**Background**

Depots, plants and campuses want night patrols on ground that defeats a wheeled robot: kerbs, gravel, wet grass, ramps. A small integrator needs a tracked security patrol robot, built to order for one site owner at a time. Each owner asks for a somewhat different set of instruments and refits them later.

**Goals**

- Carry 80 kg on the deck, its own instruments included.
- Patrol at 1.3 m/s or more; cover 8 km in two hours on one charge; recharge within 8 hours without being opened.
- Climb a short 25° ramp or bank fully loaded, and stand there with the power off. Mount a 150 mm kerb.
- Keep 75 mm clear under the hull between the tracks when loaded.
- Pass a doorway 900 mm wide and turn on the spot in a 1.5 m corridor.
- Aim a camera in any direction without ever having to unwind, half a turn within 4 s, and 40° up and down. It must hold its aim unpowered.
- Let owners move deck equipment without drilling.
- One push stops the tracks and the camera's movement.

**Constraints**

- 50 robots a year.
- At most 950 mm high and 200 kg without added cargo, for van transport.
- 48 V supply, 1,300 W of traction power.
- IP52, −20 to 60 °C, outdoors.
- Given camera: 130 x 88 x 72 mm, 0.85 kg, four M4 threads on 70 x 60 mm. Given lidar: 94 mm diameter, 88 mm high, 0.86 kg, four M4 threads on 50 x 50 mm. The lidar's level beams must clear everything else on the deck, aerials apart.
- The maker is a sheet-metal and machining shop. It pays for no moulds or dies, and two fitters assemble with hand tools and a bench press.

**Design reasoning**

## What the ground asks of the drive

I estimate the robot at 160 kg with 25 kg of instruments. Full deck load adds 55 kg, so I size for 215 kg, or 2,110 N. I take rolling resistance as a tenth of the weight.

The sprocket moves eight 60 mm links per turn, so its working radius is 480 / 2π = 76 mm.

| Case | Pull, both tracks | Torque per sprocket |
|---|---|---|
| Level | 211 N | 8 N m |
| 25° ramp | 891 + 191 = 1,082 N | 41 N m |
| Spin on dry concrete, friction 0.7 | 2 x (355 + 105) = 920 N | 35 N m |

Two 650 W servos use up the 1,300 W. Each gives 2.1 N m, and through 15:1 about 28 N m continuous and 56 N m peak. The 25° ramp and the spin therefore run on short-term torque; the continuous limit is a slope of about 14°.

## Getting two drives between the tracks

The doorway sets the width. Bought 150 mm tracks at 540 mm centres leave a hull 364 mm wide. With 520 mm of track on the ground, the contact is shorter than the gauge, which keeps spinning torque down.

| Choice | Taken | Rejected |
|---|---|---|
| Motors | Lengthwise, right-angle reducers | Crosswise: motor, brake and encoder are 175 mm long, and only 179 mm lies between the middle and the wall, so no reducer fits |
| Front of track | Sprocket axle 175 mm high | A 90 mm wheel at the front: its axle is at 65 mm, far below a 150 mm kerb's edge |
| Track tension | Spring plus nuts | Nuts alone: the path shortens as wheels rise, and the track goes slack |
| Camera | Behind the lidar mast | On top of this mast: about 1,090 mm high, over the limit |

The hull's chin is cut back inside the tracks' outline, so a kerb meets rubber first.

## Keeping track pull out of the gears

Each 25 mm drive shaft runs in two 6205 bearings in its own flanged housing. The reducer's hollow output only turns it. If both runs pulled parallel at peak drive, the sprocket would see 2 x 835 + 733 = 2.4 kN, 50 mm outside the outer bearing. That bends the shaft to 2,400 x 50.5 / 1,534 = 79 MPa; doubled for notches, that is 158 MPa, against the 240 MPa or so that C45 bears in lasting rotation. The outer bearing takes 2.4 x 85.5 / 35 = 5.9 kN, below its static rating of about 7.8 kN. A kerb's push on the sprocket comes on top of both sums, and must be added before release.

The motors' spring brakes hold 3.2 x 15 = 48 N m per sprocket; the ramp asks for 34 N m.

## Wheels, idler and tension

Five wheels a side hang on 86 mm arms with a spring damper each. The foremost also bears track tension: the track leaves it at 34°, which pushes it up with 835 x sin 34° = 470 N. It gets a 5.5 mm wire spring, 805 N as fitted, where the others have 4 mm wire and 200 N.

The idler sits on a sprung fork that swings 10° between polyurethane buffers. Inside the fork a spring pushes it back with 27 mm x 58 N/mm = 1,570 N. Shared by the two runs (÷ 1.88) that is 835 N, above the 733 N peak pull of one drive. Two nuts on an M16 stud give 50 mm of travel, so the endless track can be slipped on.

## A camera that never unwinds

A cable loop would need an end stop, so the head turns round a fixed hollow post with a 12-way slip ring. Both axes use a 50:1 worm. A belt drive would need a brake; the worm's lead angle of 4° is below the friction angle of greased bronze on steel, so it holds.

Camera, shelf and hood weigh about 1.35 kg, 92 mm above the tilt axis. At 45° they need 1.35 x 9.81 x 0.092 x 0.71 = 0.86 N m. The 0.18 N m stepper gives 0.18 x 50 x 0.4 = 3.6 N m at peak and is rated at 2 N m. Each wormwheel is split and sprung to take up backlash.

## Making fifty a year without moulds

| Pieces | Material | Process and what it asks |
|---|---|---|
| Hull | S235, 3 and 6 mm | Laser, brake, weld; straight folds |
| Side plates | S355, 6 mm | Laser; all pivots located in one plate |
| Deck, fenders, skirts | DC01, 1.5 and 2 mm | Laser, brake; flat skirts serve both sides |
| Arms, forks | S355 | Laser-cut plates welded to turned bosses |
| Pivots | Stainless 420 | Turned from hexagon, journal hardened and ground |
| Wheels, idlers, rollers | PET | Turned from rod |
| Sprockets | C45, 20 mm | Laser, broached |
| Mast, box, riser | 5052 sheet | Laser, brake; mast and box welded |
| Head housing, covers | 6061 | Milled, bearing seats bored |
| Worms; wormwheels | Stainless 303; bronze | Turned; hobbed |
| Rear corners | PA12 | Powder printed, ribs included |

Motors, reducers, dampers, tracks, battery, bearings, lidar and cameras are bought.

## Deck, power and cables

Two slotted rails run the deck's length and take M6 nuts anywhere. The deck and the covers of hull and mast sit on standoffs that let 3 mm foam squeeze to 2 mm and no further.

A 48 V, 30 Ah pack feeds a 60 A fuse, a contactor and a 30 A fuse per servo driver. The stop button opens the contactor, drops the brakes and the drivers' torque inputs, and cuts the supply of the head's motors. The rear panel is wired on the bench and joins the hull's wiring by one plug and the charging lead's two screw terminals. The five sockets at the mast's foot differ in size, coding or pin count, so no plug fits the wrong one. The camera's cable hangs in a loop round the tilt axis.

## Building and servicing it

The welded hull is coated, then takes side plates, pins and drives. Dampers, arms, wheels and forks follow. The inner drum and sprocket go on, then the track with its nuts run in, then the outer drum. Electrics go in from above before the deck closes. Box, camera head and mast are built on the bench.

A skirt hangs on five pegs and comes off with two screws, which opens the running gear. The battery is less handy: it lies under the deck, which must be unscrewed and lifted. With up to 80 kg on it that is no lift by hand, so cargo, mast and camera head must first be unplugged and unscrewed from the rails.

## Check against the brief

| Target | Verdict |
|---|---|
| 80 kg on deck | Drive and springs sized for it; to be load tested |
| 1.3 m/s | Met: 187.5 rpm x 0.48 m = 1.5 m/s |
| 8 km in 2 h | To be tested; 670 Wh driving at 70% efficiency plus 260 Wh electronics, from 1,440 Wh |
| Charge in 8 h | To be tested; 30 Ah / 5 A = 6 h plus the final taper, through the rear socket |
| 25° ramp | Torque suffices for short climbs; static tipping estimated near 35°; to be tested |
| Standing on it unpowered | Brakes suffice, 48 against 34 N m; grip and tipping to be tested |
| 150 mm kerb | To be tested; its edge meets the track below the sprocket's axle |
| 75 mm clearance | Met with the load centred: 90 mm, about 84 mm loaded; to be tested with the load far aft |
| 900 mm doorway | Met: 778 mm |
| 1.5 m corridor | Room met: turning about the middle of its ground contact, it sweeps about 1,300 mm; repeated loaded spins to be tested for motor heat |
| Camera movement | Movement met: endless, half a turn in about 3 s, 45° each way; view missed dead ahead, where the mast stands in it |
| Camera holds unpowered | Expected from the worms' friction; to be tested under vibration |
| Refit without drilling | Met by the rails |
| One-push stop | Met by circuit; to be tested |
| 950 mm high | Met: 876 mm |
| 200 kg | Met on estimate: 160 kg; a piece-by-piece sum reaches 176 kg; to be weighed. At 176 kg the loaded ramp asks for 41 x 231 / 215 = 44 N m to climb and 37 N m to stand, within 56 and 48 |
| 48 V, 1,300 W | Met as rated: 2 x 650 W. The ramp at 1.5 m/s would take 1,082 x 1.5 / 0.9 = 1,800 W, so the drivers must be set to slow the robot there to about 1 m/s |
| IP52, −20 to 60 °C | To be tested, but lithium cells mustn't be charged below about 0 °C: the pack needs a heater, which isn't in the model yet, or the buyer's consent to charge indoors |
| No moulds or dies | Open for the rails: their 40 x 16 mm section has two closed channels and needs a die, unless a stock profile matches it. Find one, or mill them from bar without the channels and glue the end caps on with their pegs cut off; no other made piece needs a die |
| Given camera and lidar | Fit met: M4 holes on 70 x 60 mm in the shelf, 50 x 50 mm in the mast's roof |
| 50 a year, two fitters | Not shown; fitting hours to be timed on the first robot |
| Level lidar beams clear | Met: a corner of the camera's hood swings up to √(158² + 92²) = 183 mm above the tilt axis. The lidar's 24 mm lens has its middle at 206 mm, so its lower edge stays 206 − 12 − 183 = 11 mm above the hood at any tilt. On a mast 40 mm lower, the hood would rise past the lens's middle beyond about 5° of tilt down, or 9° up |

Weak spots still open:

- The mast hides the camera's level and low view over about 48° dead ahead, and up to about 15° above level; the lidar on it hides the middle 18° or so up to about 29°. So the robot must turn slightly to look there, if the buyer agrees.
- The camera's hood shades the lidar's lower beams astern; the buyer must be asked whether they can be spared.
- The idler guards hang to 37 mm above the ground beside the tracks; whether they strike a kerb left askew has to be worked out.
- The only main isolator is the battery's plug. This one can't stay: a lockable switch within reach from outside must go between pack and fuse block, ahead of all three fuses. Beside the nose's fuse cover only 41 mm is free, so its place and the path of its heavy leads have to be worked out.

To the buyer: the model that follows doesn't yet have the battery switch, which must be drawn in before the model is released for making. May the robot turn to show its camera what lies dead ahead, or do you want a second, fixed camera on the mast's front? Can the lidar's lower beams astern be spared? And will you charge the robot indoors in frost, or must the pack have a heater?

design.py (build123d, millimetres) builds the pieces and their assembly, and ends with product, the parts list, where each made piece names the folder of its shop programs. Its other words: bodies: what moves as one, the first standing still; joins: how the copies of a body hold; joints: a tree, each at 0 in the pose drawn; stops: copies that meet at the end of a range; loops: pins that close a linkage; couples: gears, screws, belts and cables; followers: pushed along until they touch; rolls: how it runs on the floor; springs: their two ends; order: each copy with the way it comes from, and how far; show: about six seconds of the product at work; along: threaded on before the wire is fixed; bends: pressed aside as the other moves; carries: the load of its use; yearly: how many are made in a year; spec: the ratings, loads, sizes and flows of such a product; drives: what moves each axis; tools: tool points with their payload; harnesses: wires and cables with their ends, holds and runs, cut to length; tolerances: datums, sizes and fits that matter, by piece. Part 1 of 6:

FILE: design.py
"""Tracked security patrol robot: x to its right, y forward, z up."""

import functools
import math

from build123d import *


def polar(start, length, angle):
    """The point that lies `length` from `start`, at `angle` degrees."""
    return start[0] + length * math.cos(math.radians(angle)), start[1] + length * math.sin(math.radians(angle))


def heading(a, b):
    return math.degrees(math.atan2(b[1] - a[1], b[0] - a[0]))


def grid(across, along, centre=(0, 0)):
    """The four corners of a hole pattern."""
    return [(centre[0] + i * across / 2, centre[1] + k * along / 2) for i in (-1, 1) for k in (-1, 1)]


def ears(pitch, centre=(0, 0)):
    return [(centre[0] + s * pitch / 2, centre[1]) for s in SIDES]


SIDES = (-1, 1)  # left, right
CLEAR = {3: 3.4, 4: 4.5, 5: 5.5, 6: 6.6, 8: 9, 10: 11, 12: 13, 16: 17}  # clearance holes
CLINCH = {4: (5.4, 7.9, 2), 6: (8.7, 11, 4)}  # clinch nuts: hole, body, height
STANDOFFS = {3: 4.2, 4: 7.1, 6: 8.7}  # clinch standoffs: hole
BEARINGS = {"695": (5, 7.6, 13, 4), "6202": (15, 21.4, 35, 11), "6205": (25, 33.6, 52, 15), "6805": (25, 28.8, 37, 7)}  # ISO 15: bore, inner ring, outside, width
CIRCLIPS = {15: (14.3, 1, 2.2), 20: (19, 1.2, 2.6), 25: (23.9, 1.2, 3)}  # DIN 471: groove, thickness, width
DRIVE_SEAT, HEAD_SEAT = (BEARINGS[size][2] - 0.02 for size in ("6205", "6805"))  # N7, for outer rings in aluminium
WHEEL_PRESS, RUN, END_PLAY, THRUST_WASHER_T = 0.18, 0.05, 0.3, 1.5  # interference in PET (0.09 is left wet at 60 C), running clearance, axial play, DIN 988
FOAM_T, FOAM_GAP, PAPER_T = 3, 2, 0.5  # closed-cell foam, free and squeezed; gasket paper

# Hull
HULL_X, HULL_T, FLOOR_Z, CREASE_Z, RIM_Z, RIM_T = 182, 3, 90, 260, 390, 6
REAR_Y, NOSE_Y, REAR_SLOPE = -386, 479, 28
RIM_Y = (REAR_Y + (RIM_Z - CREASE_Z) * math.tan(math.radians(REAR_SLOPE)), 455)
CHIN = [(380, FLOOR_Z), (470, 130)]  # it lies 24 and more inside the tracks, so that a kerb meets only them
HULL_LINE = [(RIM_Y[0], RIM_Z), (REAR_Y, CREASE_Z), (-350, FLOOR_Z), *CHIN, (NOSE_Y, CREASE_Z), (RIM_Y[1], RIM_Z)]
WALL_X, BAY_Z = HULL_X - HULL_T, FLOOR_Z + HULL_T
HATCH_X, HATCHES = 154, [(-288, 48), (96, 425)]  # openings in the rim
EYE_X, EYE_DROP, BREATHER_X, BREATHER_DROP = 165, 22, 48, 107
BROW = Plane((0, NOSE_Y, CREASE_Z), (-1, 0, 0), (0, *polar((0, 0), 1, heading(*HULL_LINE[-2:]) - 90)))  # the upper nose: u to the left, v up from the crease
FUSE_WAY, FUSE_COVER, FUSE_COVER_V, FUSE_COVER_T = (240, 66), (276, 94), 57, 3
FUSE_COVER_SCREWS, HANDSET_AERIALS = grid(258, 76), [(80, 116), (-140, 116)]  # the whips stand clear of the mast's front
DECK_Z, DECK_T, DECK_X, DECK_CHAMFER, DECK_Y = 400, 2, 229, 15, (-326, 460)
DECK_ROWS, DECK_EDGE, SIDE_FLANGE_X = (-302, -104, 70, 256, 440), DECK_X - DECK_CHAMFER, 188
SIDE_SCREWS = [(s * 198, -255 + 165 * k) for s in SIDES for k in range(5)]  # the deck's sides come off alone, and free the fenders
DECK_PADS, DECK_PAD_L, DECK_PAD_W, DECK_PAD_T = (-126, 310), 155, 17, 3
DECK_SCREWS = [(s * 168, y) for s in SIDES for y in DECK_ROWS] + [(0, y) for y in DECK_ROWS[::4]]
RAIL_X, RAIL_W, RAIL_H, RAIL_Y, RAIL_LIP = 107, 40, 16, (-322, 452), 3
RAIL_SCREWS = (-260, -110, 20, 130, 270, 400)
RAIL_Z, RAIL_CHANNEL, RAIL_CHANNELS = DECK_Z + RAIL_H, (7, 10, 1.5), 27
DECK_SEATS = DECK_SCREWS + [(s * RAIL_X, y) for s in SIDES for y in DECK_ROWS[::2]]  # standoffs that carry deck and rails past the gasket

# Rear panel: u across, v up the slope from the crease
SLOPE = Plane((0, REAR_Y, CREASE_Z), (1, 0, 0), (0, *polar((0, 0), 1, 180 - REAR_SLOPE)))
PANEL_T, PANEL_W, PANEL_V, ACCESS_W, ACCESS_V = 2, 360, (5, 127), 324, (22, 112)
PANEL = SLOPE.offset(FOAM_GAP + PANEL_T).location
PANEL_SCREWS = [(u, v) for u in (-171, 0, 171) for v in (14, 120)]
KEY_AT, STOP_AT, BUTTON_AT, SOCKET_AT = (-102, 89), (-58, 89), (5, 89), (-52, 42)
PANEL_HOLE = 22.3  # IEC 60947-5-1
WINDOW_AT, WINDOW_W, WINDOW_H, WINDOW_SCREWS, WINDOW_HINGE = (110, 68), 102, 108, grid(90, 76), (50.5, 12)
METER_AT, METER_W, METER_H, SERVICE_AT, CHARGE_AT = (-5, 19), 42, 26, (-21, -20), (13, -20)
BAR_D, BAR_WALL, BAR_V, BAR_OUT, BAR_X = 14, 2, 137, 16, 207
BAR_LUG_X, BAR_LUG_T = 110, 8  # behind the bar
CORNER_OUT, CORNER_Z, CORNER_RIBS, CORNER_SCREWS = 25, 254, 14, [(30, -20), (110, -20)]

# Fenders and skirts
FENDER_T, FENDER_X, FENDER_LIP, SKIRT_LIP = 1.5, 384, 26, 32
SKIRT_X = FENDER_X + FENDER_T
FENDER_LINE = [(478, 270), (-72, 361), (-140, 361), (-400, 277)]
SKIRT_Y, SKIRT_FOOT = (-360, 400), [(-309, 143), (-153, 98), (230, 96)]
SKIRT_SLOTS, SKIRT_SLOT_ANGLE = [((253, 251), 106), ((193, 251), 90), ((133, 251), 74)], 228
FENDER_SCREWS, SKIRT_PEGS = (-262, -182, -20, 295, 420), (-290, -176, -16, 138, 292)
PEG_SPIGOT, PEG_NECK, PEG_HEAD, PEG_LIFT, PEG_SHIFT = 5, 7, 12, 3, -14
TRIM_W, TRIM_H, TRIM_OUT = 5.5, 8, 2

# Running gear: places are (y, z)
TRACK_X, TRACK_W, TRACK_T, TRACK_PITCH, CORD_DEPTH, TREAD_H = 270, 150, 20, 60, 4.4, 9
LUG_W, LUG_H, LUG_ROOT, LUG_TIP, LUG_R = 22, 20, 36, 9, 4
PLATE_T, PIVOT_HOLE = 6, 16.3
PLATE_X = HULL_X + PLATE_T
WHEEL_D, WHEEL_W, WHEEL_GROOVE, BEARING_SUNK = 90, 56, 26, 1
WHEEL_X = TRACK_X - WHEEL_W / 2
SEAT_X = (WHEEL_X + BEARING_SUNK, WHEEL_X + WHEEL_W - BEARING_SUNK)
WHEELS = [(-215 + 130 * k, TRACK_T + WHEEL_D / 2) for k in range(5)]
ARM_X, ARM_T, ARM_W, ARM_L, ARM_ANGLE, BOSS_X = 224, 10, 42, 86, 35, 195
JOURNAL_D, BUSH_D, ARM_BUSH_L, FORK_BUSH_L, PIVOT_SEAL_D, PIVOT_SEAL_W, SEAL_SUNK = 19.97, 23, 30, 20, 26, 4, 4.5  # f7 journals in wrapped bushes, with a lip seal at each end
BOSS_D, KERB_ROLLER_D, KERB_ROLLER_X = 33, 64, 207.5  # the roller stands 11 proud of the foremost arm's eye
SHOCK_X, SHOCK_EYE, SHOCK_PIN, BUMP_L, SHOCK_ANGLE, FRONT_SHOCK_ANGLE = 206, 12, 10, 12, 72, 80
SHOCK_L, FRONT_SHOCK_L, SHOCK_STROKE, FRONT_STROKE = 145, 177, 45, 47.5
DAMPER, FRONT_DAMPER = (SHOCK_L, 152, 114), (FRONT_SHOCK_L, 185, 142)  # between the eyes: as it stands, drawn right out, and on its rubber, which the rest of the stroke squeezes
ARM_ANGLES = [180 - ARM_ANGLE, *4 * [ARM_ANGLE]]  # the rearmost arm leads, so that its shock passes behind the fork's pivot
SHOCK_ANGLES, SHOCK_LENGTHS = [180 - SHOCK_ANGLE, *3 * [SHOCK_ANGLE], FRONT_SHOCK_ANGLE], [*4 * [SHOCK_L], FRONT_SHOCK_L]
PIVOTS = [polar(w, ARM_L, a) for w, a in zip(WHEELS, ARM_ANGLES)]
SHOCK_TOPS = [polar(*shock) for shock in zip(WHEELS, SHOCK_LENGTHS, SHOCK_ANGLES)]
SPRING_D, FRONT_SPRING_D, SPRING_SEAT = 32, 33.5, 18
REAR_WIRE, REAR_COILS, REAR_FREE, REAR_FITTED = 4, 10, 126, SHOCK_L - 2 * SPRING_SEAT  # 200 N as fitted
FRONT_WIRE, FRONT_COILS, FRONT_FREE, FRONT_FITTED = 5.5, 14.5, 168.5, FRONT_SHOCK_L - 2 * SPRING_SEAT  # 805 N, for this wheel also bears the track's pull
ROLLER = (-106, 273)
IDLER, IDLER_D = (-429.5, 84), 124
FORK_L, FORK_ANGLE, FORK_X, FORK_W, FORK_END, LEVER_L, LEVER_ANGLE, LEVER_W = 270, 28, 336, 32, 30, 160, 24, 26
FORK_PIVOT = polar(IDLER, FORK_L, FORK_ANGLE)
LEVER_TIP = polar(FORK_PIVOT, LEVER_L, LEVER_ANGLE)
IDLER_SHOCK_X, IDLER_SHOCK_ANGLE, FORK_WASHER_T = 319, -16, 6
ANCHOR, ANCHOR_CLIP_X = polar(LEVER_TIP, SHOCK_L, IDLER_SHOCK_ANGLE), IDLER_SHOCK_X + SHOCK_EYE / 2 + END_PLAY
STAYS = [(-80, 202), (118, 170)]  # the skirt's screws lie 40 to the side, where the stays pass between the shocks
STAY_D, BUFFER_D, BUFFER_X, FINGER_D = 20, 30, (ARM_X - 2, ARM_X + ARM_T + 2), 28
FINGER_TIP = polar(ROLLER, (BUFFER_D + FINGER_D) / 2, heading(FORK_PIVOT, ROLLER) - 90)  # it swings between buffers on the roller's stub and the first stay
TAKE_UP, RECOIL, SLOT_AHEAD = 12, 13, 39  # the sprung idler's travel; with the nuts run to the bridge it comes 38 ahead, and the track has 71 of slack to go on
YOKE_X, YOKE_T, YOKE_W, YOKE_SEAT = (ARM_X + ARM_T + 0.6, FORK_X - 0.6), 6, 46, 76  # along the fork, places count from the idler
TENSION_D, TENSION_WIRE, TENSION_COILS, TENSION_L, TENSION_FREE = 42, 6.5, 7, 84, 111  # 1570 N as fitted, which holds 835 N in the track; the drive's peak pulls 733
GUIDE_D, GUIDE_FLANGE, STUD_L, TENSION_NUTS, FORK_BRIDGE, FORK_BRIDGE_T = 15, 5, 100, (14.8, 8), 238, 12  # the nuts are ISO 4032 and ISO 4035 M16
NUT_TRAVEL = FORK_BRIDGE - YOKE_SEAT - TENSION_L - GUIDE_FLANGE - sum(TENSION_NUTS)
GUARD_D, GUARD_L, GUARD_T, GUARD_BACK, COVER_T, GUARD_SCREWS = 86, 200, 18, 8, 1.5, (62, 96, 190)
GUARD_X = FORK_X + ARM_T
SPROCKET, SPROCKET_TEETH, SPROCKET_T, DRUM_D = (419.5, 175), 8, 20, 144
SPROCKET_GAP = [(50.5, 6.9, 5), (57, 11.6, 10), (64.2, 12.4, 15), (76, 20.1)]  # half a gap: it encloses the lug as this rolls in and out, with 0.2 to 0.4 to spare
SEAT_D, SHANK_D = 25.01, 24.98  # k6 under the bearings; they, the reducer and the sprocket slide over the rest
SHAFT_D, SHAFT_X, KEY_W, KEY_H, KEYS = 25, 130, 8, 7, [(150, 32), (TRACK_X, 45)]  # DIN 6885 keys: middle, length
HOUSING_X, HOUSING_PILOT, FLANGE_D, FLANGE_T, FLANGE_SCREWS = (171, 236), 68, 104, 10, grid(62, 62)
DRIVE_BEARINGS, DRIVE_SEAL_X = (177, 212), 229
REDUCER_W, REDUCER_NECK, RATIO, MOTOR_X, MOTOR_W, MOTOR_L, BRAKE_L, ENCODER_L = 90, 85, 15, 80, 80, 112, 38, 25
MOTOR_SCREWS = [polar((0, 0), 45, 45 + 90 * k) for k in range(4)]  # 80 frame: four M6 on 90, pilot 70, shaft 19

# Inside the hull
BATTERY_W, BATTERY_L, BATTERY_H, BATTERY_Y, PAD_T, STRAP_T, STRAP_W = 210, 280, 165, -100, 5, 2, 30
BATTERY_STUDS, BATTERY_SOCKETS = grid(266, 160), [(55, 118), (55, -118)]
BATTERY_Z = BAY_Z + STRAP_T + PAD_T
CHARGE_FUSE_AT, CHARGE_FUSE_PITCH = (105, -268), 60
DRIVER_AT, DRIVER_L, DRIVER_W, DRIVER_H, DRIVER_STUDS = (195, 305), 130, 86, 34, grid(144, 60)
DRIVER_FACE = WALL_X - DRIVER_H
RESISTOR_Y, RESISTOR_PITCH, RESISTOR_W, RESISTOR_H = (255, 340), 265, 60, 30  # across the floor, whose underside cools them, and far from the battery
LEDGE_Z, LEDGE_X, LEDGE_W, TRAY_Y, TRAY_W, TRAY_L, TRAY_T, TRAY_SCREWS = 232, 127, 30, 358, 286, 196, 3, grid(270, 110)
TRAY_Z = LEDGE_Z + RIM_T + TRAY_T
BOARD_AT, BOARD_W, BOARD_L, BOARD_T, BOARD_HOLES, STANDOFF_H = (-70, -52), 110, 80, 1.6, grid(100, 70), 10
TRAY_UNITS = {"contactor": ((40, -30), 66), "fuse block": ((72, 58), 100), "drive fuses": ((-26, 66), 70), "receiver": ((-96, 16), 54), "inertial sensor": ((-98, 72), 50)}  # place, screw pitch

# Deck equipment
BOX_Y, BOX_W, BOX_L, BOX_H, BOX_T, BOX_FEET = -192, 318, 151, 81, 2, grid(2 * RAIL_X, 110)
BOX_END, BOX_SIDE, BOX_FLANGE, BOX_SEAL_W = 148, 67.5, 180, 8  # the tub stands inside the lid
BOX_GLANDS, GLAND_Z, LID_SCREWS, LID_SEAM = [(-45, -1), (30, 1)], 24, grid(342, 90), 0.5
BOX_UNIT_X, BOX_UNIT_PITCH = (-78, 0, 78, 132), 84  # converters, terminal strip and stop relay
BRACKET_Y, BRACKET_X, BRACKET_W, BRACKET_H, BRACKET_T, BRACKET_FOOT = -299, 92, 44, 78, 3, 30
BRIDGE_TILT, BRIDGE_UP, TONGUE_L, TONGUE_W, FISHEYE_V, FISHEYE_W, FISHEYE_H = 35, 22, 56, 64, -22, 52, 22
FISHEYE_SCREWS, BRIDGE_LOCKS = grid(36, 36, (0, FISHEYE_V)), [(0, -10), (0, 10)]
MAST_Y, MAST_X, MAST_H, MAST_T, MAST_PLATE_T, FILTER_T = 205, 108, 367, 2, 5, 3  # so high that the lidar's level beams pass 11 over the camera's hood at any tilt
MAST_DOOR_X, MAST_DOOR_ENDS, MAST_TRANSOM, MAST_SEAL_W, MAST_COVER_X, SADDLE_AT = 80, (18, 20), 10, 10, 97, (-76, 310)
MAST_BACK = [(146, MAST_H), (0, MAST_H), (0, 247), (44, 183), (4, 81), (4, 0)]  # the roof laps over the cover
MAST_FRONT = [(175, 0), (214, 89), (214, 204), (134, MAST_H)]
MAST_SCREWS, MAST_FEET = grid(144, 100, (0, 90)), grid(2 * RAIL_X, 254, (0, 108))
MAST_DRAINS, MAST_DRAIN_D = [(0, 20), (0, 160)], 5  # what gets past the vent runs out between the rails
MAST_SOCKETS = {"lamp": (-58, 58), "lidar": (-55, 28), "head": (-10, 44), "fisheye": (30, 44), "supply": (66, 44)}
HEAD_FLANGE, HEAD_FLANGE_T, HEAD_FLANGE_SCREWS = 28, 2.5, grid(21, 21)
AERIAL_D, AERIAL_OUT, AERIAL_CLIPS, CLIP_T, CLIP_REACH, CLIP_STANDOFF = 20, 16, (60, 200), 1, 18, 7  # two clips carry the aerial, and its socket only the signal
AERIAL_AT, WHIP_AT, GNSS_SOCKETS = (78, 72), (150, 66), [(24, 66), (48, 66)]
COMPUTER_AT, COMPUTER_SCREWS, ROUTER_AT, ROUTER_SCREWS = (118, 128), grid(90, 120), (88, 262), grid(60, 50)
LIDAR_Y, LIDAR_D, LIDAR_BASE, LIDAR_WINDOW, LIDAR_H, LIDAR_SCREWS = 61, 94, 17, 63, 88, grid(50, 50)
LAMP_AT, LAMP_W, LAMP_H, LAMP_L, STALK_T, STALK_W = (-212, 440, 428), 64, 40, 30, 4, 26
DECK_TIES = {"head": (-4, 50), "under box": (55, -250), "fisheye": (28, 60), "supply": (62, 60), "lidar": (-150, 215), "lamp front": (-172, 350), "lamp rear": (-184, 222),
             "left aerial": (-198, 330), "right aerial": (190, -40)}
SENSOR_PLUG_L, HEAD_PLUG_L, LAMP_COUPLER = 44, 58, (-182, 135)
PUCK_D, PUCK_H, PUCKS = 60, 18, [(305, -356), (-300, 440)]

# Pan-tilt head: in its own frame x is the line of sight and y the tilt axis
PAN_Y, PAN, TILT, TILT_RANGE = -36, 8, 4, 45
RISER_H, RISER_W, RISER_L, RISER_T, RISER_FEET = 64, 150, 112, 3, grid(2 * RAIL_X, 70)
BASE_W, BASE_H, BASE_SCREWS, POST_SCREWS, POST_SUNK, POST_FLANGE, POST_BORE = 104, 36, grid(76, 76), grid(34, 34), 27, 8, 16
POST_DOWEL, POST_DRAIN, POST_TOP, RING_SCREW_Z, FLAT_R, FLAT_W = (24, 0), (-27, 0), 57, 53.5, 11.5, 9
HEAD_Z = RAIL_Z + RISER_H + BASE_H + 2
HEAD_X, HEAD_Y, HEAD_H, HEAD_SHOULDER, HEAD_WALL, HEAD_FLOOR, HEAD_COVER_T = 62, 51, 140, 110, 5, 24, 15
HOUSING_Y, NOSE_WALL_X = HEAD_Y - PAPER_T, HEAD_X - 4
TILT_Z, TILT_WHEEL_Y, PAN_BEARINGS, WAVE_H, SHIM_T = 104, -30, (-12, 14.5), 1.2, 0.5
PAN_CAP_D, PAN_CAP_T, PAN_CAP_SCREWS = 68, 6, grid(42, 42)
PAN_SEAL_Z, PAN_RECESS, PAN_WHEEL_Z = PAN_BEARINGS[0] - 8, PAN_BEARINGS[1], PAN_BEARINGS[1] + 7
HEAD_SCREWS, HEAD_DOWELS = [(-54, 12), (54, 12), (-52, 111), (52, 111)], [(-40, 12), (32, 12)]
SHIELD, SHIELD_T, COVER_RECESS, COVER_REBATE, COVER_PORTS = [(0, 42, 10), (36, 60, 6), (36, 122, 6), (22, 136, 6)], 1, 11, (40, 103, 7), [(-30, 65), (30, 65)]
FOOT_REBATE = (45, 22)
STOP_PIN_R, STOP_PIN_D, STOP_POCKET_Z, CHEEK_POCKET, CHEEK_DOWELS = 26, 4, (14, 30), 3.5, [(0, -9), (0, 9)]
RING_ARM_Z, RING_ARM_T, RING_ARM_W, RING_FLATS, RING_LEAD_Z = 61, 2, 16, 7, 69
HATCH_Z, HATCH_W, HATCH_H, HATCH_T, HATCH_SCREWS, HATCH_FLUTES = 60, 98, 96, 6, grid(88, 84), (-17, 0, 17)
HEAD_BOARD_W, HEAD_BOARD_H, HEAD_BOARD_HOLES, HEAD_SPACER_H = 74, 64, grid(66, 56), 10
MODULE, WHEEL_TEETH, WORM_D, GEAR_FACE, GEAR_L, BACKLASH = 1, 50, 14, 8, 25, 0.12
GEAR_HUB, GEAR_SCREW_Z, TILT_HUB_Y = 38, 10, TILT_WHEEL_Y + GEAR_FACE / 2 - GEAR_L
SCISSOR_Z, SCISSOR_T, SPIGOT_D, SCISSOR_R = 22, 2.9, 28, 18  # each wheel is split, and two springs turn its loose half against the worm's other flank
SCISSOR_WIRE, SCISSOR_D, SCISSOR_COILS, SCISSOR_L, SCISSOR_FREE = 0.5, 3.2, 6, 8, 10.3  # wound up by one tooth, they give 0.45 N m
MAGNET_R, MAGNET_L, MAGNET_ANGLE, SWITCH_R = 21.3, 6, 144, 25  # five teeth beside the set screw
TILT_CLOCK = 270 - MAGNET_ANGLE - TILT_RANGE
WORM_CENTRES = (MODULE * WHEEL_TEETH + WORM_D) / 2
LEAD_ANGLE = math.degrees(math.atan(MODULE / WORM_D))
PAN_WORM_Z = PAN_WHEEL_Z + GEAR_L - GEAR_FACE / 2
STEPPER_W, STEPPER_L, STEPPER_SHAFT, STEPPER_SCREWS = 35, 34, 22, grid(26, 26)  # NEMA 14
STEPPER_PILOT, MOUNT_T, MOUNT_L, MOUNT_LEG, MOUNT_DOWEL_HOLE = 22, 3, 35, (18, 30), 3.05  # the dowels are tight in the housing, and slip in the mount
MOUNT_SCREWS, MOUNT_DOWELS = (ears(pitch, (0, sum(MOUNT_LEG) / 2)) for pitch in (13, 27))
STEPPER_X = NOSE_WALL_X - MOUNT_L
CHEEK_Y, CHEEK_T, CHEEK_W, CHEEK_SCREWS = 67.5, 6, 68, grid(12, 12)
SHELF_Z, SHELF_T, SHELF_L, HOOD_SCREWS = 52, 8, 100, (-22, 0, 22)
HOOD_T, HOOD_Z, HOOD_X, HOOD_TAIL = 1.5, (46, 158), (-56, 48), -92
CAMERA_Y, CAMERA_L, CAMERA_W, CAMERA_H, CAMERA_SCREWS, LENS_X = -12, 130, 88, 72, grid(70, 60), 92
CAMERA_SOCKET, CAMERA_GLAND_AT, CAMERA_GLAND_L = (-47, 88), (24, 54), 16


# ---------------------------------------------------------------- Features that many pieces use

CUT = Mode.SUBTRACT


def rod(d, z0, z1, at=((0, 0),), mode=Mode.ADD):
    with Locations(*[(x, y, (z0 + z1) / 2) for x, y in at]):
        Cylinder(d / 2, abs(z1 - z0), mode=mode)


def drill(d, z0, z1, at=((0, 0),)):
    rod(d, z0, z1, at, CUT)


def block(xs, ys, zs, mode=Mode.ADD):
    with Locations(tuple(sum(span) / 2 for span in (xs, ys, zs))):
        Box(*(abs(b - a) for a, b in (xs, ys, zs)), mode=mode)


def about(size, middle=0):
    return middle - size / 2, middle + size / 2


def outline(points, plane=Plane.XY, corner=fillet):
    """A polygon; a third number at a point rounds or chamfers that corner."""
    with BuildSketch(plane) as sketch:
        Polygon(*[p[:2] for p in points], align=None)
        for x, y, size in (p for p in points if len(p) > 2):
            corner(sketch.vertices().sort_by_distance((x, y, 0))[0], size)
    return sketch.sketch


def prism(points, z0, z1, plane=Plane.XY, mode=Mode.ADD):
    extrude(outline(points, plane.offset(z0)), z1 - z0, dir=plane.z_dir, mode=mode)


def pad(width, length, radius, z0, z1, centre=(0, 0), mode=Mode.ADD, plane=Plane.XY):
    """A rectangle with round corners, extruded."""
    a, b, c, d = grid(width, length, centre)
    prism([(*p, radius) for p in (a, c, d, b)], z0, z1, plane, mode)


def hexagon(flats, z0, z1, mode=Mode.ADD):
    prism([polar((0, 0), flats / math.sqrt(3), 60 * k) for k in range(6)], z0, z1, mode=mode)


def turn(*points, mode=Mode.ADD):
    """Revolves a half section of (diameter, z, chamfer) about z."""
    revolve(outline([(p[0] / 2, *p[1:]) for p in points], Plane.XZ, chamfer), Axis.Z, mode=mode)


def sleeve(outer, bore, z0, z1, edge=0.3, mode=Mode.ADD):
    edge = (edge,) if edge else ()
    turn((bore, z0, *edge), (outer, z0, *edge), (outer, z1, *edge), (bore, z1, *edge), mode=mode)


def reamed(d, t, at=((0, 0),)):
    """Through a plate of thickness t, with a lead-in at its underside."""
    drill(d, 0, t, at)
    with Locations(*[(x, y, 0.5) for x, y in at]):
        Cone(d / 2 + 0.3, d / 2 - 0.7, 1, mode=CUT)


def tapped(d, z0, z1, at=((0, 0),)):
    """Blind threads from z0 to z1, with the tap drill running on."""
    core = {3: 2.5, 4: 3.3, 5: 4.2, 6: 5}[d]
    drill(d, z0, z1, at)
    drill(core, z0, z1 + math.copysign(3 * (d - core), z1 - z0), at)


def circlip_groove(shaft, z):
    groove, thickness, _ = CIRCLIPS[shaft]
    sleeve(shaft + 1, groove, z - 0.1, z + thickness, 0, CUT)


def beside(points, gap):
    """The open line that runs `gap` to the left of the given one."""
    ways = [heading(a, b) for a, b in zip(points, points[1:])]
    bends = [(a, (b - a + 180) % 360 - 180) for a, b in zip(ways[:1] + ways, ways + ways[-1:])]
    return [polar(p, gap / math.cos(math.radians(bend / 2)), way + bend / 2 + 90) for p, (way, bend) in zip(points, bends)]


def bent(points, t, r=None):
    """The section of a bent sheet that lies to the left of the line; the inner radius is one thickness unless given."""
    r, other = r or t, beside(points, t)
    left = [(heading(b, c) - heading(a, b)) % 360 < 180 for a, b, c in zip(points, points[1:], points[2:])]
    near = [(*p, r + t * outside) for p, outside in zip(points[1:], left)]
    far = [(*p, r + t * (not inside)) for p, inside in zip(other[1:], left)]
    return [points[0], *near, points[-1], other[-1], *far[::-1], other[0]]


def lip(a, b, out, up, length, t, relief=True):
    """A square flange on the sheet's edge from a to b, which lie on its outer corner; it has reliefs at both ends."""
    plane = Plane(a, out, Vector(out).cross(Vector(up)))
    start, end = sorted((0, (Vector(b) - Vector(a)).dot(plane.z_dir)))
    root, gap = -2 * t - 1, 2 * relief
    prism([(root, -1), (1, -1), (1, t + 1), (root, t + 1)], start - gap, end + gap, plane, CUT)
    prism(bent([(root - 1, 0), (0, 0), (0, length)], t), start, end, plane)


def across(x=0, y=0, z=0):
    """A place whose z axis runs along +x, its x along y and its y along z."""
    return Plane((x, y, z), (0, 1, 0), (1, 0, 0)).location


def rearward(x=0, y=0, z=0):
    """A place whose z axis runs along -y, its x along x and its y along z."""
    return Plane((x, y, z), (1, 0, 0), (0, -1, 0)).location


# ---------------------------------------------------------------- Standard parts

SOCKET_HEADS = {3: (5.5, 2.5), 4: (7, 3), 5: (8.5, 4), 6: (10, 5), 8: (13, 6), 10: (16, 8)}
BUTTON_HEADS = {3: (5.7, 2), 4: (7.6, 2.5), 5: (9.5, 3), 6: (10.5, 4), 8: (14, 5)}
LOCK_NUTS = {3: (5.5, 2.4, 4), 4: (7, 3.2, 5), 5: (8, 4.7, 6.2), 6: (10, 5.2, 7), 8: (13, 6.8, 9.2), 12: (18, 10.8, 14.4), 16: (24, 14.8, 19.6)}


@functools.cache
def make_cap_screw(d, length):
    head, key = SOCKET_HEADS[d]
    with BuildPart() as screw:
        turn((0, -length), (d, -length, d / 10), (d, 0), (head, 0), (head, d, d / 10), (0, d))
        hexagon(key, 0.45 * d, d, CUT)
    return screw.part


@functools.cache
def make_button_screw(d, length):
    head, key = BUTTON_HEADS[d]
    with BuildPart() as screw:
        turn((0, -length), (d, -length, d / 10), (d, 0), (head, 0), (head, 0.55 * d), (0, 0.55 * d))
        fillet(screw.edges().sort_by(Axis.Z)[-1], 0.45 * d)
        hexagon(key, 0.2 * d, d, CUT)
    return screw.part


@functools.cache
def make_set_screw(d, length):
    with BuildPart() as screw:
        turn((0, -length), (d, -length, 0.12 * d), (d, 0), (0, 0))
        hexagon(d / 2, -0.4 * length, 0, CUT)
    return screw.part


@functools.cache
def make_lock_nut(d):
    flats, height, total = LOCK_NUTS[d]
    with BuildPart() as nut:
        hexagon(flats, 0, height)
        turn((0, height), (0.94 * flats, height), (0.94 * flats, total, 0.07 * flats), (0, total))
        drill(d, 0, total)
    return nut.part


@functools.cache
def make_plain_nut(d, flats, height):
    with BuildPart() as nut:
        hexagon(flats, 0, height)
        drill(d, 0, height)
    return nut.part


@functools.cache
def make_clinch_nut(d):
    shank, body, height = CLINCH[d]
    with BuildPart() as nut:
        turn((d, -0.9), (shank, -0.9), (shank, 0), (body, 0), (body, height), (d, height))
    return nut.part


@functools.cache
def make_ring(outer, bore, z0, z1):
    """Washers, inserts, standoffs and rubber sleeves."""
    with BuildPart() as ring:
        sleeve(outer, bore, z0, z1, 0)
    return ring.part


@functools.cache
def make_pin(d, length):
    """Studs, dowels and disc magnets."""
    with BuildPart() as pin:
        turn((0, 0), (d, 0), (d, length, 0.3), (0, length))
    return pin.part


@functools.cache
def make_bearing_inner(size):
    bore, ring, _, width = BEARINGS[size]
    with BuildPart() as inner:
        sleeve(ring, bore, 0, width)
    return inner.part


@functools.cache
def make_bearing_outer(size):
    _, ring, outside, width = BEARINGS[size]
    with BuildPart() as outer:
        shield = (outside + ring) / 2 + 1
        turn((ring + 0.1, 0.3), (shield, 0.3), (shield, 0), (outside, 0, 0.3), (outside, width, 0.3), (shield, width), (shield, width - 0.3), (ring + 0.1, width - 0.3))
    return outer.part


def make_flanged_outer(size):
    outside = BEARINGS[size][2]
    with BuildPart() as outer:
        add(make_bearing_outer(size))
        sleeve(outside + 2, outside - 1, 0, 1, 0)
    return outer.part


@functools.cache
def make_circlip(shaft):
    groove, thickness, width = CIRCLIPS[shaft]
    with BuildPart() as ring:
        rod(groove + 1.6 * width, 0, thickness, [(0, 0.2 * width)])
        rod(3.6, 0, thickness, lugs := [(s * 3.4, -groove / 2 - 0.9) for s in SIDES])
        drill(groove, 0, thickness)
        drill(1.7, 0, thickness, lugs)
        block(about(3.3), (-groove, 0), (0, thickness), CUT)
    return ring.part


def make_bore_circlip():
    with BuildPart() as ring:  # DIN 472, 52 x 2
        sleeve(55, 46, 0, 2, 0)
        block(about(12), (-30, 0), (0, 2), CUT)
        drill(2.5, 0, 2, [(s * 9, -23) for s in SIDES])
    return ring.part


def make_e_clip():
    with BuildPart() as clip:  # DIN 6799, groove 8
        sleeve(16, 8, 0, 1, 0)
        block((0, 9), about(6.8), (0, 1), CUT)
    return clip.part


@functools.cache
def make_wrapped_bush(length):
    with BuildPart() as bush:  # ISO 3547
        sleeve(BUSH_D, 20, 0, length, 0.4)
    return bush.part


def make_pivot_seal():
    with BuildPart() as seal:  # its lip points outward, against the dirt
        turn((PIVOT_SEAL_D, 0, 0.4), (PIVOT_SEAL_D, PIVOT_SEAL_W), (24.4, PIVOT_SEAL_W), (24.4, 1.4), (22.8, 1.4), (21.4, 3.6), (JOURNAL_D, 3.2), (JOURNAL_D, 2.8), (21.8, 0))
    return seal.part


def make_threaded_rod(d, length):
    with BuildPart() as stud:
        turn((0, -length), (d, -length, 0.6), (d, 0), (0, 0))
    return stud.part


@functools.cache
def make_shaft_seal(shaft, outer):
    with BuildPart() as seal:
        turn((outer, 0, 0.6), (outer, 7, 0.6), (outer - 3, 7), (outer - 3, 2), (shaft + 4.4, 2), (shaft + 4.4, 6.6), (shaft + 3, 6.6), (shaft, 5.2), (shaft, 4.8), (shaft + 2.6, 2), (shaft + 2.6, 0))
    return seal.part


def make_key(length):
    with BuildPart() as key:
        with BuildSketch():
            SlotOverall(length, KEY_W)
        extrude(amount=KEY_H)
    return key.part


def make_slot_nut():
    with BuildPart() as nut:
        half = [(3.5, -5), (5.3, -3.2), (5.3, 0), (2.95, 0), (2.95, 0.9)]
        prism(half + [(-x, z) for x, z in half[::-1]], -8.5, 8.5, Plane.XZ)
        drill(6, -5, 1)
    return nut.part


def make_eye_bolt():
    with BuildPart() as eye:  # DIN 580 M8
        turn((0, -13), (8, -13, 0.8), (8, 0), (20, 0), (20, 3), (14, 6), (0, 6))
        with Locations(across(z=18.2)):
            Torus(14, 3.8)
    return eye.part


def make_gland():
    with BuildPart() as gland:  # M16 x 1.5
        turn((0, -8), (16, -8), (16, 5.5), (21, 5.5), (21, 25, 3), (0, 25))
        hexagon(19, 0, 3.5)
        drill(8, -8, 25)
    return gland.part


def make_breather():
    with BuildPart() as breather:
        turn((0, -10), (8, -10, 0.8), (8, 0), (13, 0), (13, 4, 1.5), (0, 4))
        drill(3, -10, 1)
    return breather.part


def make_wave_washer():
    with BuildPart() as washer:
        sleeve(35, 25.3, 0, WAVE_H, 0)  # the room that its waves take
    return washer.part


def make_tie_saddle():
    with BuildPart() as saddle:
        pad(10, 14, 2, 0, 9)
        block(about(10), about(5), (5.5, 7.5), CUT)
        drill(3, 0, 5)
    return saddle.part


def make_tie_mount():
    with BuildPart() as mount:
        pad(19, 19, 2, 0, 1.5)
        block(about(9), about(9), (1.5, 5))
        block(about(10), about(5), (1.5, 3.5), CUT)
    return mount.part


# ---------------------------------------------------------------- Hull and deck


def on_line(line, y):
    """Height and slope of a line of (y, z) points at y."""
    a, b = next(sorted(pair) for pair in zip(line, line[1:]) if min(pair)[0] <= y <= max(pair)[0])
    return a[1] + (y - a[0]) * (b[1] - a[1]) / (b[0] - a[0]), heading(a, b)


def on_fender(x, y):
    z, slope = on_line(FENDER_LINE, y)
    return Location((x, y, z), (slope, 0, 0))


def on_slope(v, out):
    point = SLOPE.from_local_coords((0, v, out))
    return point.Y, point.Z


def on_wall(a, b, along, x):
    """A place on the right of the line from a to b, with its z axis square to it."""
    return Location((x, *polar(a, along, heading(a, b))), (heading(a, b) + 180, 0, 0))


EYES = [on_wall(*HULL_LINE[k:k + 2], EYE_DROP, s * EYE_X) for k in (1, 5) for s in SIDES]
BREATHER, FUSE_HATCH = on_wall(*HULL_LINE[1:3], BREATHER_DROP, BREATHER_X), BROW.location * Pos(Y=FUSE_COVER_V)
FENDER_HOLES = [(y, on_line(FENDER_LINE, y)[0] + 15) for y in FENDER_SCREWS]
PIN_HOLES, PIVOT_HOLES = [*SHOCK_TOPS, ROLLER, ANCHOR, *STAYS], [*PIVOTS, FORK_PIVOT]


def shifted(points, by):
    return [(x + by[0], y + by[1]) for x, y in points]


def make_hull_tub():
    with BuildPart() as tub:
        prism(bent(HULL_LINE, HULL_T), -WALL_X, WALL_X, Plane.YZ)
        pad(ACCESS_W, ACCESS_V[1] - ACCESS_V[0], 4, -HULL_T, 0, (0, sum(ACCESS_V) / 2), CUT, SLOPE)  # behind the rear panel
        with Locations(SLOPE):
            drill(STANDOFFS[4], -HULL_T, 0, PANEL_SCREWS)
        pad(*FUSE_WAY, 8, -HULL_T, 0, mode=CUT, plane=Plane(FUSE_HATCH))
        with Locations(FUSE_HATCH):
            drill(STANDOFFS[4], -HULL_T, 0, FUSE_COVER_SCREWS)
        with Locations(BROW):
            drill(6.5, -HULL_T, 0, HANDSET_AERIALS)  # SMA bulkheads
        with Locations(*EYES, BREATHER):
            drill(8.4, -HULL_T, 0)
        drill(6, FLOOR_Z, BAY_Z, shifted(BATTERY_STUDS, (0, BATTERY_Y)))
        drill(4, FLOOR_Z, BAY_Z, ears(CHARGE_FUSE_PITCH, CHARGE_FUSE_AT) + [p for y in RESISTOR_Y for p in ears(RESISTOR_PITCH, (0, y))])
    return tub.part


def make_hull_side():
    with BuildPart() as side:
        prism([HULL_LINE[0], *[(*p, 2 * HULL_T) for p in HULL_LINE[1:-1]], HULL_LINE[-1]], 0, HULL_T)
        drill(HOUSING_PILOT + 1, 0, HULL_T, [SPROCKET])
        drill(CLEAR[8], 0, HULL_T, shifted(FLANGE_SCREWS, SPROCKET))
        drill(CLEAR[12], 0, HULL_T, PIN_HOLES)
        drill(CLEAR[16], 0, HULL_T, PIVOT_HOLES)
        drill(CLINCH[6][0], 0, HULL_T, FENDER_HOLES)
        drill(4, 0, HULL_T, shifted(DRIVER_STUDS, DRIVER_AT))
        drill(CLEAR[4], 0, HULL_T, [on_slope(*p) for p in CORNER_SCREWS])
    return side.part


def cut_hatches(t):
    for rear, front in HATCHES:
        pad(2 * HATCH_X, front - rear, 8, 0, t, (0, (rear + front) / 2), CUT)


def make_hull_rim():
    with BuildPart() as rim:
        block(about(2 * HULL_X), RIM_Y, (0, RIM_T))
        cut_hatches(RIM_T)
        drill(STANDOFFS[6], 0, RIM_T, DECK_SEATS)
    return rim.part


def make_tray_ledge():
    near, far = about(LEDGE_W)
    with BuildPart() as ledge:
        prism([(WALL_X, near), (WALL_X, far), (LEDGE_X, far, 8), (LEDGE_X, near, 8)], 0, RIM_T)
        drill(5, 0, RIM_T, [(TRAY_SCREWS[-1][0], 0)])
    return ledge.part


def make_fuse_cover():
    with BuildPart() as cover:
        pad(*FUSE_COVER, 8, 0, FUSE_COVER_T)
        drill(CLEAR[4], 0, FUSE_COVER_T, FUSE_COVER_SCREWS)
    return cover.part


def make_fuse_cover_gasket():
    with BuildPart() as gasket:
        pad(*FUSE_COVER, 8, 0, FOAM_T)
        pad(*FUSE_WAY, 8, 0, FOAM_T, mode=CUT)
        drill(7.2, 0, FOAM_T, FUSE_COVER_SCREWS)
    return gasket.part


def make_deck_gasket():
    with BuildPart() as gasket:
        block(about(2 * HULL_X), RIM_Y, (0, FOAM_T))
        cut_hatches(FOAM_T)
        drill(9, 0, FOAM_T, DECK_SEATS)
    return gasket.part


def make_deck():
    with BuildPart() as deck:
        block(about(2 * DECK_EDGE), DECK_Y, (DECK_Z - DECK_T, DECK_Z))
        fillet(deck.edges().filter_by(Axis.Z), 3)
        drill(7, DECK_Z - DECK_T, DECK_Z, DECK_SCREWS)
        drill(CLEAR[6], DECK_Z - DECK_T, DECK_Z, [(s * RAIL_X, y) for s in SIDES for y in RAIL_SCREWS])
        drill(5, DECK_Z - DECK_T, DECK_Z, SIDE_SCREWS)
    return deck.part


def make_right_deck_side():
    """Covers the fender's screws; its flange lies under the deck's overhang, outside the hull's gasket."""
    top, shoulder, hem = DECK_Z - DECK_T, DECK_Z - DECK_CHAMFER, [(y, on_line(FENDER_LINE, y)[0] + 2) for y in (-372, -140, -72, DECK_Y[1])]
    with BuildPart() as side:
        prism(bent([(DECK_X, CREASE_Z), (DECK_X, shoulder), (DECK_EDGE + DECK_T, top), (SIDE_FLANGE_X, top)], DECK_T), -DECK_Y[1], -REAR_Y, Plane.XZ)
        prism([(DECK_Y[1], DECK_Z), (DECK_Y[0], DECK_Z), (DECK_Y[0], shoulder - 10), *hem], 0, SKIRT_X, Plane.YZ, Mode.INTERSECT)
        drill(CLINCH[4][0], top - DECK_T, top, SIDE_SCREWS[5:])
    return side.part


def make_left_deck_side():
    with BuildPart() as side:
        mirror(make_right_deck_side(), Plane.YZ)
    return side.part


def make_payload_rail():
    lip_z, floor_z = RAIL_H - RAIL_LIP, RAIL_H - 9.75  # slot 6 of the 30 series of profiles
    slot = [(4.5, floor_z), (7, floor_z + 2.5), (7, lip_z, 0.5), (3.1, lip_z), (3.1, RAIL_H + 1)]
    with BuildPart() as rail:
        pad(RAIL_W, RAIL_H, 2, -RAIL_Y[1], -RAIL_Y[0], (0, RAIL_H / 2), plane=Plane.XZ)
        prism(slot + [(-p[0], *p[1:]) for p in slot[::-1]], -RAIL_Y[1], -RAIL_Y[0], Plane.XZ, CUT)
        for at in ears(RAIL_CHANNELS, (0, RAIL_H / 2)):
            pad(*RAIL_CHANNEL, -RAIL_Y[1], -RAIL_Y[0], at, CUT, Plane.XZ)
        drill(6, 0, floor_z, [(0, y) for y in RAIL_SCREWS])
    return rail.part


def make_rail_cap():
    with BuildPart() as cap:
        pad(RAIL_W, RAIL_H - 0.6, 2, 0, 3)
        for at in ears(RAIL_CHANNELS):
            pad(*RAIL_CHANNEL, -8, 0, at)  # its ribbed pegs are drawn at the channels' size
    return cap.part


def make_deck_pad():
    with BuildPart() as strip:
        pad(DECK_PAD_W, DECK_PAD_L, 2, 0, DECK_PAD_T)
    return strip.part


# ---------------------------------------------------------------- Rear panel


def make_panel_gasket():
    with BuildPart() as gasket:
        pad(PANEL_W - 2, PANEL_V[1] - PANEL_V[0] - 0.6, 3, 0, FOAM_T, (0, sum(PANEL_V) / 2))
        pad(ACCESS_W, ACCESS_V[1] - ACCESS_V[0], 4, 0, FOAM_T, (0, sum(ACCESS_V) / 2), CUT)
        drill(7.2, 0, FOAM_T, PANEL_SCREWS)
    return gasket.part


def make_rear_panel():
    with BuildPart() as panel:
        pad(PANEL_W, PANEL_V[1] - PANEL_V[0], 3, -PANEL_T, 0, (0, sum(PANEL_V) / 2))
        pad(72, 80, 4, -PANEL_T, 0, WINDOW_AT, CUT)
        drill(PANEL_HOLE, -PANEL_T, 0, [KEY_AT, STOP_AT, BUTTON_AT, SOCKET_AT])
        drill(CLEAR[4], -PANEL_T, 0, PANEL_SCREWS)
        drill(CLINCH[4][0], -PANEL_T, 0, shifted(WINDOW_SCREWS, WINDOW_AT))
    return panel.part


def make_meter_plate():
    with BuildPart() as plate:
        pad(WINDOW_W, WINDOW_H, 8, 0, PANEL_T)
        block(about(METER_W - 2.6, METER_AT[0]), about(METER_H - 2.6, METER_AT[1]), (0, PANEL_T), CUT)
        drill(PANEL_HOLE, 0, PANEL_T, [CHARGE_AT])
        drill(16.2, 0, PANEL_T, [SERVICE_AT])
        drill(CLEAR[4], 0, PANEL_T, WINDOW_SCREWS)
    return plate.part


def make_window_frame():
    with BuildPart() as frame:
        pad(WINDOW_W, WINDOW_H, 8, 0, 4)
        pad(79, 92, 7, 4, 8)
        pad(73, 84, 5, 0, 8, mode=CUT)
        for x in (-24, 24):
            block(about(14, x), (47, 54), (4, 12))  # hinge lugs
            block(about(12, x), (-54, -47), (4, 18))  # latches
            with Locations(across(x, *WINDOW_HINGE)):
                rod(7, -7, 7)
        with Locations(across(0, *WINDOW_HINGE)):
            rod(3, -20, 20)
        drill(CLEAR[4], 0, 4, WINDOW_SCREWS)
    return frame.part


def make_window_lid():
    with BuildPart() as lid:
        pad(79, 92, 7, 8, 22)
        fillet(lid.edges().group_by(Axis.Z)[-1], 3)
        pad(75, 88, 5, 8, 20, mode=CUT)
        block(about(33.6), (45, 50.5), about(4, 12))
        with Locations(across(0, *WINDOW_HINGE)):
            rod(7, *about(33.6))
            drill(3.1, -17, 17)
    return lid.part


def make_voltmeter():
    with BuildPart() as meter:
        pad(METER_W, METER_H, 1.5, 0, 2.5)
        block(about(METER_W - 3), about(METER_H - 3), (-20, 0))
        for s in SIDES:
            x = s * (METER_W - 3) / 2
            prism([(x, -PANEL_T), (x + s * 0.7, -PANEL_T), (x, -9)], -4, 4, Plane.XZ)  # barbs
            block((x - s, x - 2.5 * s), about(10), (-14, 0), CUT)
    return meter.part


def make_capped_socket(thread, cap):
    with BuildPart() as socket:
        turn((0, -20), (thread - 4, -20), (thread - 4, -12), (thread, -12), (thread, 0), (cap, 0), (cap, 13, 2), (0, 13))
        block(about(6), (0, cap / 2 + 5), (9, 12))  # the cap's tab
    return socket.part


def make_key_switch():
    with BuildPart() as switch:
        turn((0, -38), (20, -38), (20, -16), (22, -16), (22, 0), (25, 0), (25, 3, 1), (19, 3), (19, 11, 1), (0, 11))
        block(about(2), about(9), (5, 11), CUT)
    return switch.part

def make_push_button_body():
    with BuildPart() as body:
        turn((0, -30), (20, -30), (20, -16), (22, -16), (22, 0), (25, 0), (25, 2.2, 0.8), (17.2, 2.2), (17.2, -4), (0, -4))
    return body.part


def make_push_button_cap():
    with BuildPart() as cap:
        turn((0, -1), (17, -1), (17, 2.5, 0.4), (0, 2.5))
    return cap.part


def make_stop_button_body():
    with BuildPart() as body:
        turn((0, -42), (21, -42), (21, -13), (22, -13), (22, 0), (40, 0), (40, 1), (29.5, 1), (29.5, 11, 1.2), (18.3, 11), (18.3, 0), (0, 0))
    return body.part


def make_stop_button_head():
    with BuildPart() as head:
        turn((0, 5), (18, 5), (18, 16), (30, 16, 1), (30, 28), (0, 28))
        fillet(head.edges().sort_by(Axis.Z)[-1], 6)
    return head.part


def make_accessory_socket():
    with BuildPart() as socket:
        turn((0, -20), (18, -20), (18, -12), (22, -12), (22, 0), (28, 0), (28, 3), (20, 3), (20, 12, 0.6), (0, 12))
    return socket.part


def make_accessory_plug():
    with BuildPart() as plug:  # angled, with its lead leaving up the panel
        turn((20, 4), (26, 4, 1), (26, 18, 1), (20, 18), (20, 46, 4), (0, 46), (0, 12), (20, 12))
        with Locations(rearward(z=36)):
            rod(17, -24, 0)
    return plug.part


def make_right_corner():
    inner, ridge, outer = HULL_X, HULL_X + 22, DECK_X - DECK_T - 0.5
    top, section = DECK_Z - DECK_T - 0.5, Plane(SLOPE.origin, (1, 0, 0), -SLOPE.y_dir)
    with BuildPart() as corner:
        prism([(inner, -32), (inner + 12, -32), (inner + 12, -4, 3), (outer, -4), (outer, 7, 2), (ridge + 4, CORNER_OUT, 2), (ridge, CORNER_OUT, 2), (inner, 5)], -190, 30, section)
        for k in range(CORNER_RIBS):
            prism([(inner + 2, 8), (inner + 5, 4), (ridge + 1, CORNER_OUT - 5), (ridge - 3, CORNER_OUT - 1)], -8 * k - 10, -8 * k - 6, section, CUT)
        prism([(inner, CORNER_Z), (outer, CORNER_Z), (outer, top - DECK_CHAMFER), (outer - DECK_CHAMFER, top), (inner, top)], 0, 500, Plane.XZ, Mode.INTERSECT)
        block((inner, outer), (DECK_Y[0] - 0.5, 0), (top - DECK_T, top), CUT)  # under the flange of the deck's side
        with Locations(across()):
            drill(BAR_D + 0.3, inner, BAR_X + 0.3, [on_slope(BAR_V, BAR_OUT)])
            drill(5, inner, inner + 10, [on_slope(*p) for p in CORNER_SCREWS])  # for M4 inserts
    return corner.part


def make_left_corner():
    with BuildPart() as corner:
        mirror(make_right_corner(), Plane.YZ)
    return corner.part


def make_grab_bar():
    with BuildPart() as bar:
        sleeve(BAR_D, BAR_D - 2 * BAR_WALL, -BAR_X, BAR_X, 0)
    return bar.part


def make_bar_lug():
    """Welded between the hull and the grab bar, so that the corners bear no load."""
    with BuildPart() as lug:
        prism([(-8, 0), (8, 0), (7, BAR_OUT - 5), (-7, BAR_OUT - 5)], 0, BAR_LUG_T)
        drill(BAR_D, 0, BAR_LUG_T, [(0, BAR_OUT)])
    return lug.part


# ---------------------------------------------------------------- Fenders

FENDER_TAIL, FENDER_NOSE = (Plane(on_fender(0, FENDER_LINE[k][0])) for k in (-1, 0))
TAIL_EDGE, NOSE_EDGE = [(DECK_X + 1, 0), (354, 0), (FENDER_X, 42)], [(FENDER_X, -78), (335, 0), (HULL_X + 3, 0)]
SKIRT_EDGE = [(SKIRT_Y[0], on_line(FENDER_LINE, SKIRT_Y[0])[0]), *SKIRT_FOOT, (SKIRT_Y[1], on_line(FENDER_LINE, SKIRT_Y[1])[0])]
SKIRT_HOLES = [(y, on_line(FENDER_LINE, y)[0] - 19) for y in SKIRT_PEGS]


def make_right_fender():
    with BuildPart() as fender:
        prism(bent(FENDER_LINE, FENDER_T), HULL_X, FENDER_X, Plane.YZ)
        prism([TAIL_EDGE[1], (FENDER_X, 0), TAIL_EDGE[2]], -5, 5, FENDER_TAIL, CUT)
        prism([(HULL_X, 0), TAIL_EDGE[0], (DECK_X + 1, 110, 6), (HULL_X, 110)], -5, 5, FENDER_TAIL, CUT)  # round the corner piece
        prism([NOSE_EDGE[1], NOSE_EDGE[0], (FENDER_X, 0)], -5, 5, FENDER_NOSE, CUT)
        for plane, span in ((FENDER_TAIL, (126, 250)), (FENDER_NOSE, (-530, -40))):  # lips under the deck
            lip(*(plane.from_local_coords((HULL_X, v, -FENDER_T)) for v in span), (-1, 0, 0), plane.z_dir, FENDER_LIP, FENDER_T)
        for plane, span in ((FENDER_TAIL, (66, 250)), (FENDER_NOSE, (-535, -170))):  # lips for the skirt
            lip(*(plane.from_local_coords((FENDER_X, v, 0)) for v in span), (1, 0, 0), -plane.z_dir, SKIRT_LIP, FENDER_T)
        with Locations(across()):
            drill(7, HULL_X, HULL_X + FENDER_T, FENDER_HOLES)
        r = PEG_NECK / 2 + 0.5
        for y, z in shifted(SKIRT_HOLES, (0, 0.3)):  # J-slots, in whose seats the skirt hangs
            slot = [(PEG_SHIFT - r, -SKIRT_LIP), (PEG_SHIFT + r, -SKIRT_LIP), (PEG_SHIFT + r, PEG_LIFT - r, 1), (-r, PEG_LIFT - r), (-r, -r, 2.5), (r, -r, 2.5), (r, PEG_LIFT + r, 3), (PEG_SHIFT - r, PEG_LIFT + r, 3)]
            prism(slot, FENDER_X - FENDER_T, FENDER_X, Plane(across(0, y, z)), CUT)
    return fender.part


def make_left_fender():
    with BuildPart() as fender:
        mirror(make_right_fender(), Plane.YZ)
    return fender.part


def make_skirt():
    with BuildPart() as skirt:
        prism([*SKIRT_EDGE, *FENDER_LINE[1:3]], 0, FENDER_T)
        with BuildSketch():
            for top, length in SKIRT_SLOTS:
                with Locations(polar(top, length / 2, SKIRT_SLOT_ANGLE)):
                    SlotOverall(length, 9, rotation=SKIRT_SLOT_ANGLE)
        extrude(amount=FENDER_T, mode=CUT)
        drill(8, 0, FENDER_T, STAYS)
        drill(PEG_SPIGOT + 0.2, 0, FENDER_T, SKIRT_HOLES)
    return skirt.part


def make_skirt_peg():
    """Hooks into a slot in the fender's lip, so that the skirt hangs while its two screws are out."""
    head = 2 * FENDER_T + 0.5
    with BuildPart() as peg:
        turn((0, 0), (PEG_SPIGOT, 0, 0.3), (PEG_SPIGOT, FENDER_T), (PEG_NECK, FENDER_T), (PEG_NECK, head), (PEG_HEAD, head, 1), (PEG_HEAD, head + 2.5), (0, head + 2.5))
    return peg.part


def edge_trim(edge, short):
    """A soft U along an edge that has the sheet on its left; it stops `short` of each end."""
    line = [polar(edge[0], short[0], heading(*edge[:2])), *edge[1:-1], polar(edge[-1], -short[1], heading(*edge[-2:]))]
    with BuildPart() as trim:
        prism(bent(beside(line, -TRIM_OUT), TRIM_H, 1), *about(TRIM_W))
        longer = [polar(edge[0], -1, heading(*edge[:2])), *edge[1:-1], polar(edge[-1], 1, heading(*edge[-2:]))]
        prism(longer + beside(longer, TRIM_H)[::-1], *about(FENDER_T), mode=CUT)
    return trim.part


def make_skirt_trim():
    return edge_trim(SKIRT_EDGE, (9, 11))


def make_fender_trim():
    return edge_trim(TAIL_EDGE, (0, 8))


def make_nose_trim():
    return edge_trim(NOSE_EDGE, (8, 0))


# ---------------------------------------------------------------- Running gear: on the pins, z is the distance from the robot's middle

TRACK_WHEELS = [(IDLER, IDLER_D / 2), (WHEELS[0], WHEEL_D / 2), (WHEELS[-1], WHEEL_D / 2), (SPROCKET, DRUM_D / 2), (ROLLER, WHEEL_D / 2)]


def track_wraps():
    """For each wheel that turns the track: centre, radius, and the angles at which the track meets and leaves it."""
    pairs = zip(TRACK_WHEELS, TRACK_WHEELS[1:] + TRACK_WHEELS[:1])
    leaves = [heading(a, b) - math.degrees(math.acos((r - s) / math.dist(a, b))) for (a, r), (b, s) in pairs]
    return [(c, r, leaves[k - 1], leaves[k - 1] + (leaves[k] - leaves[k - 1]) % 360) for k, (c, r) in enumerate(TRACK_WHEELS)]


def track_links():
    """The place of each lug on the track's inner face, x pointing outward; one lies straight ahead on the sprocket."""
    wraps, stretches = track_wraps(), []
    for (c, r, meets, leaves), (d, s, _, _) in zip(wraps, wraps[1:] + wraps[:1]):
        if c == SPROCKET:
            first = sum(part[0] for part in stretches) + math.radians(-meets % 360) * (r + CORD_DEPTH)
        stretches.append((math.radians(leaves - meets) * (r + CORD_DEPTH), c, r, meets, True))
        stretches.append((math.dist(polar(c, r, leaves), polar(d, s, leaves)), c, r, leaves, False))
    total, places = sum(part[0] for part in stretches), []
    count = round(total / TRACK_PITCH)
    for k in range(count):
        run = (first + k * total / count) % total
        for length, c, r, angle, curved in stretches:
            if run <= length:
                break
            run -= length
        angle += curved * math.degrees(run / (r + CORD_DEPTH))
        places.append(Location(polar(polar(c, r, angle), 0 if curved else run, angle + 90), angle))
    return places


def track_loop(out):
    wraps = track_wraps()
    with BuildSketch() as loop:
        with BuildLine():
            for (c, r, meets, leaves), (d, s, _, _) in zip(wraps, wraps[1:] + wraps[:1]):
                CenterArc(c, r + out, meets, leaves - meets)
                Line(polar(c, r + out, leaves), polar(d, s + out, leaves))
        make_face()
    return loop.sketch


def make_track():
    jog = [(-2, -80), (-2, -21), (-12, -17), (-12, 17), (-2, 21), (-2, 80)]
    with BuildPart() as groove:
        prism(jog + [(v + 17, w) for v, w in jog[::-1]], TRACK_T - TREAD_H, TRACK_T + 2, Plane.YZ)
    with BuildPart() as lug:
        prism([(2, -LUG_ROOT / 2), (2, LUG_ROOT / 2), (-LUG_H, LUG_TIP / 2, LUG_R), (-LUG_H, -LUG_TIP / 2, LUG_R)], *about(LUG_W))
    with BuildPart() as track:
        extrude(track_loop(TRACK_T), TRACK_W / 2, both=True)
        chamfer(track.edges().filter_by(Plane.XY), 7)
        extrude(track_loop(0), TRACK_W / 2, both=True, mode=CUT)
        with Locations(*track_links()):
            add(groove.part, mode=CUT)
            add(lug.part)
    return track.part
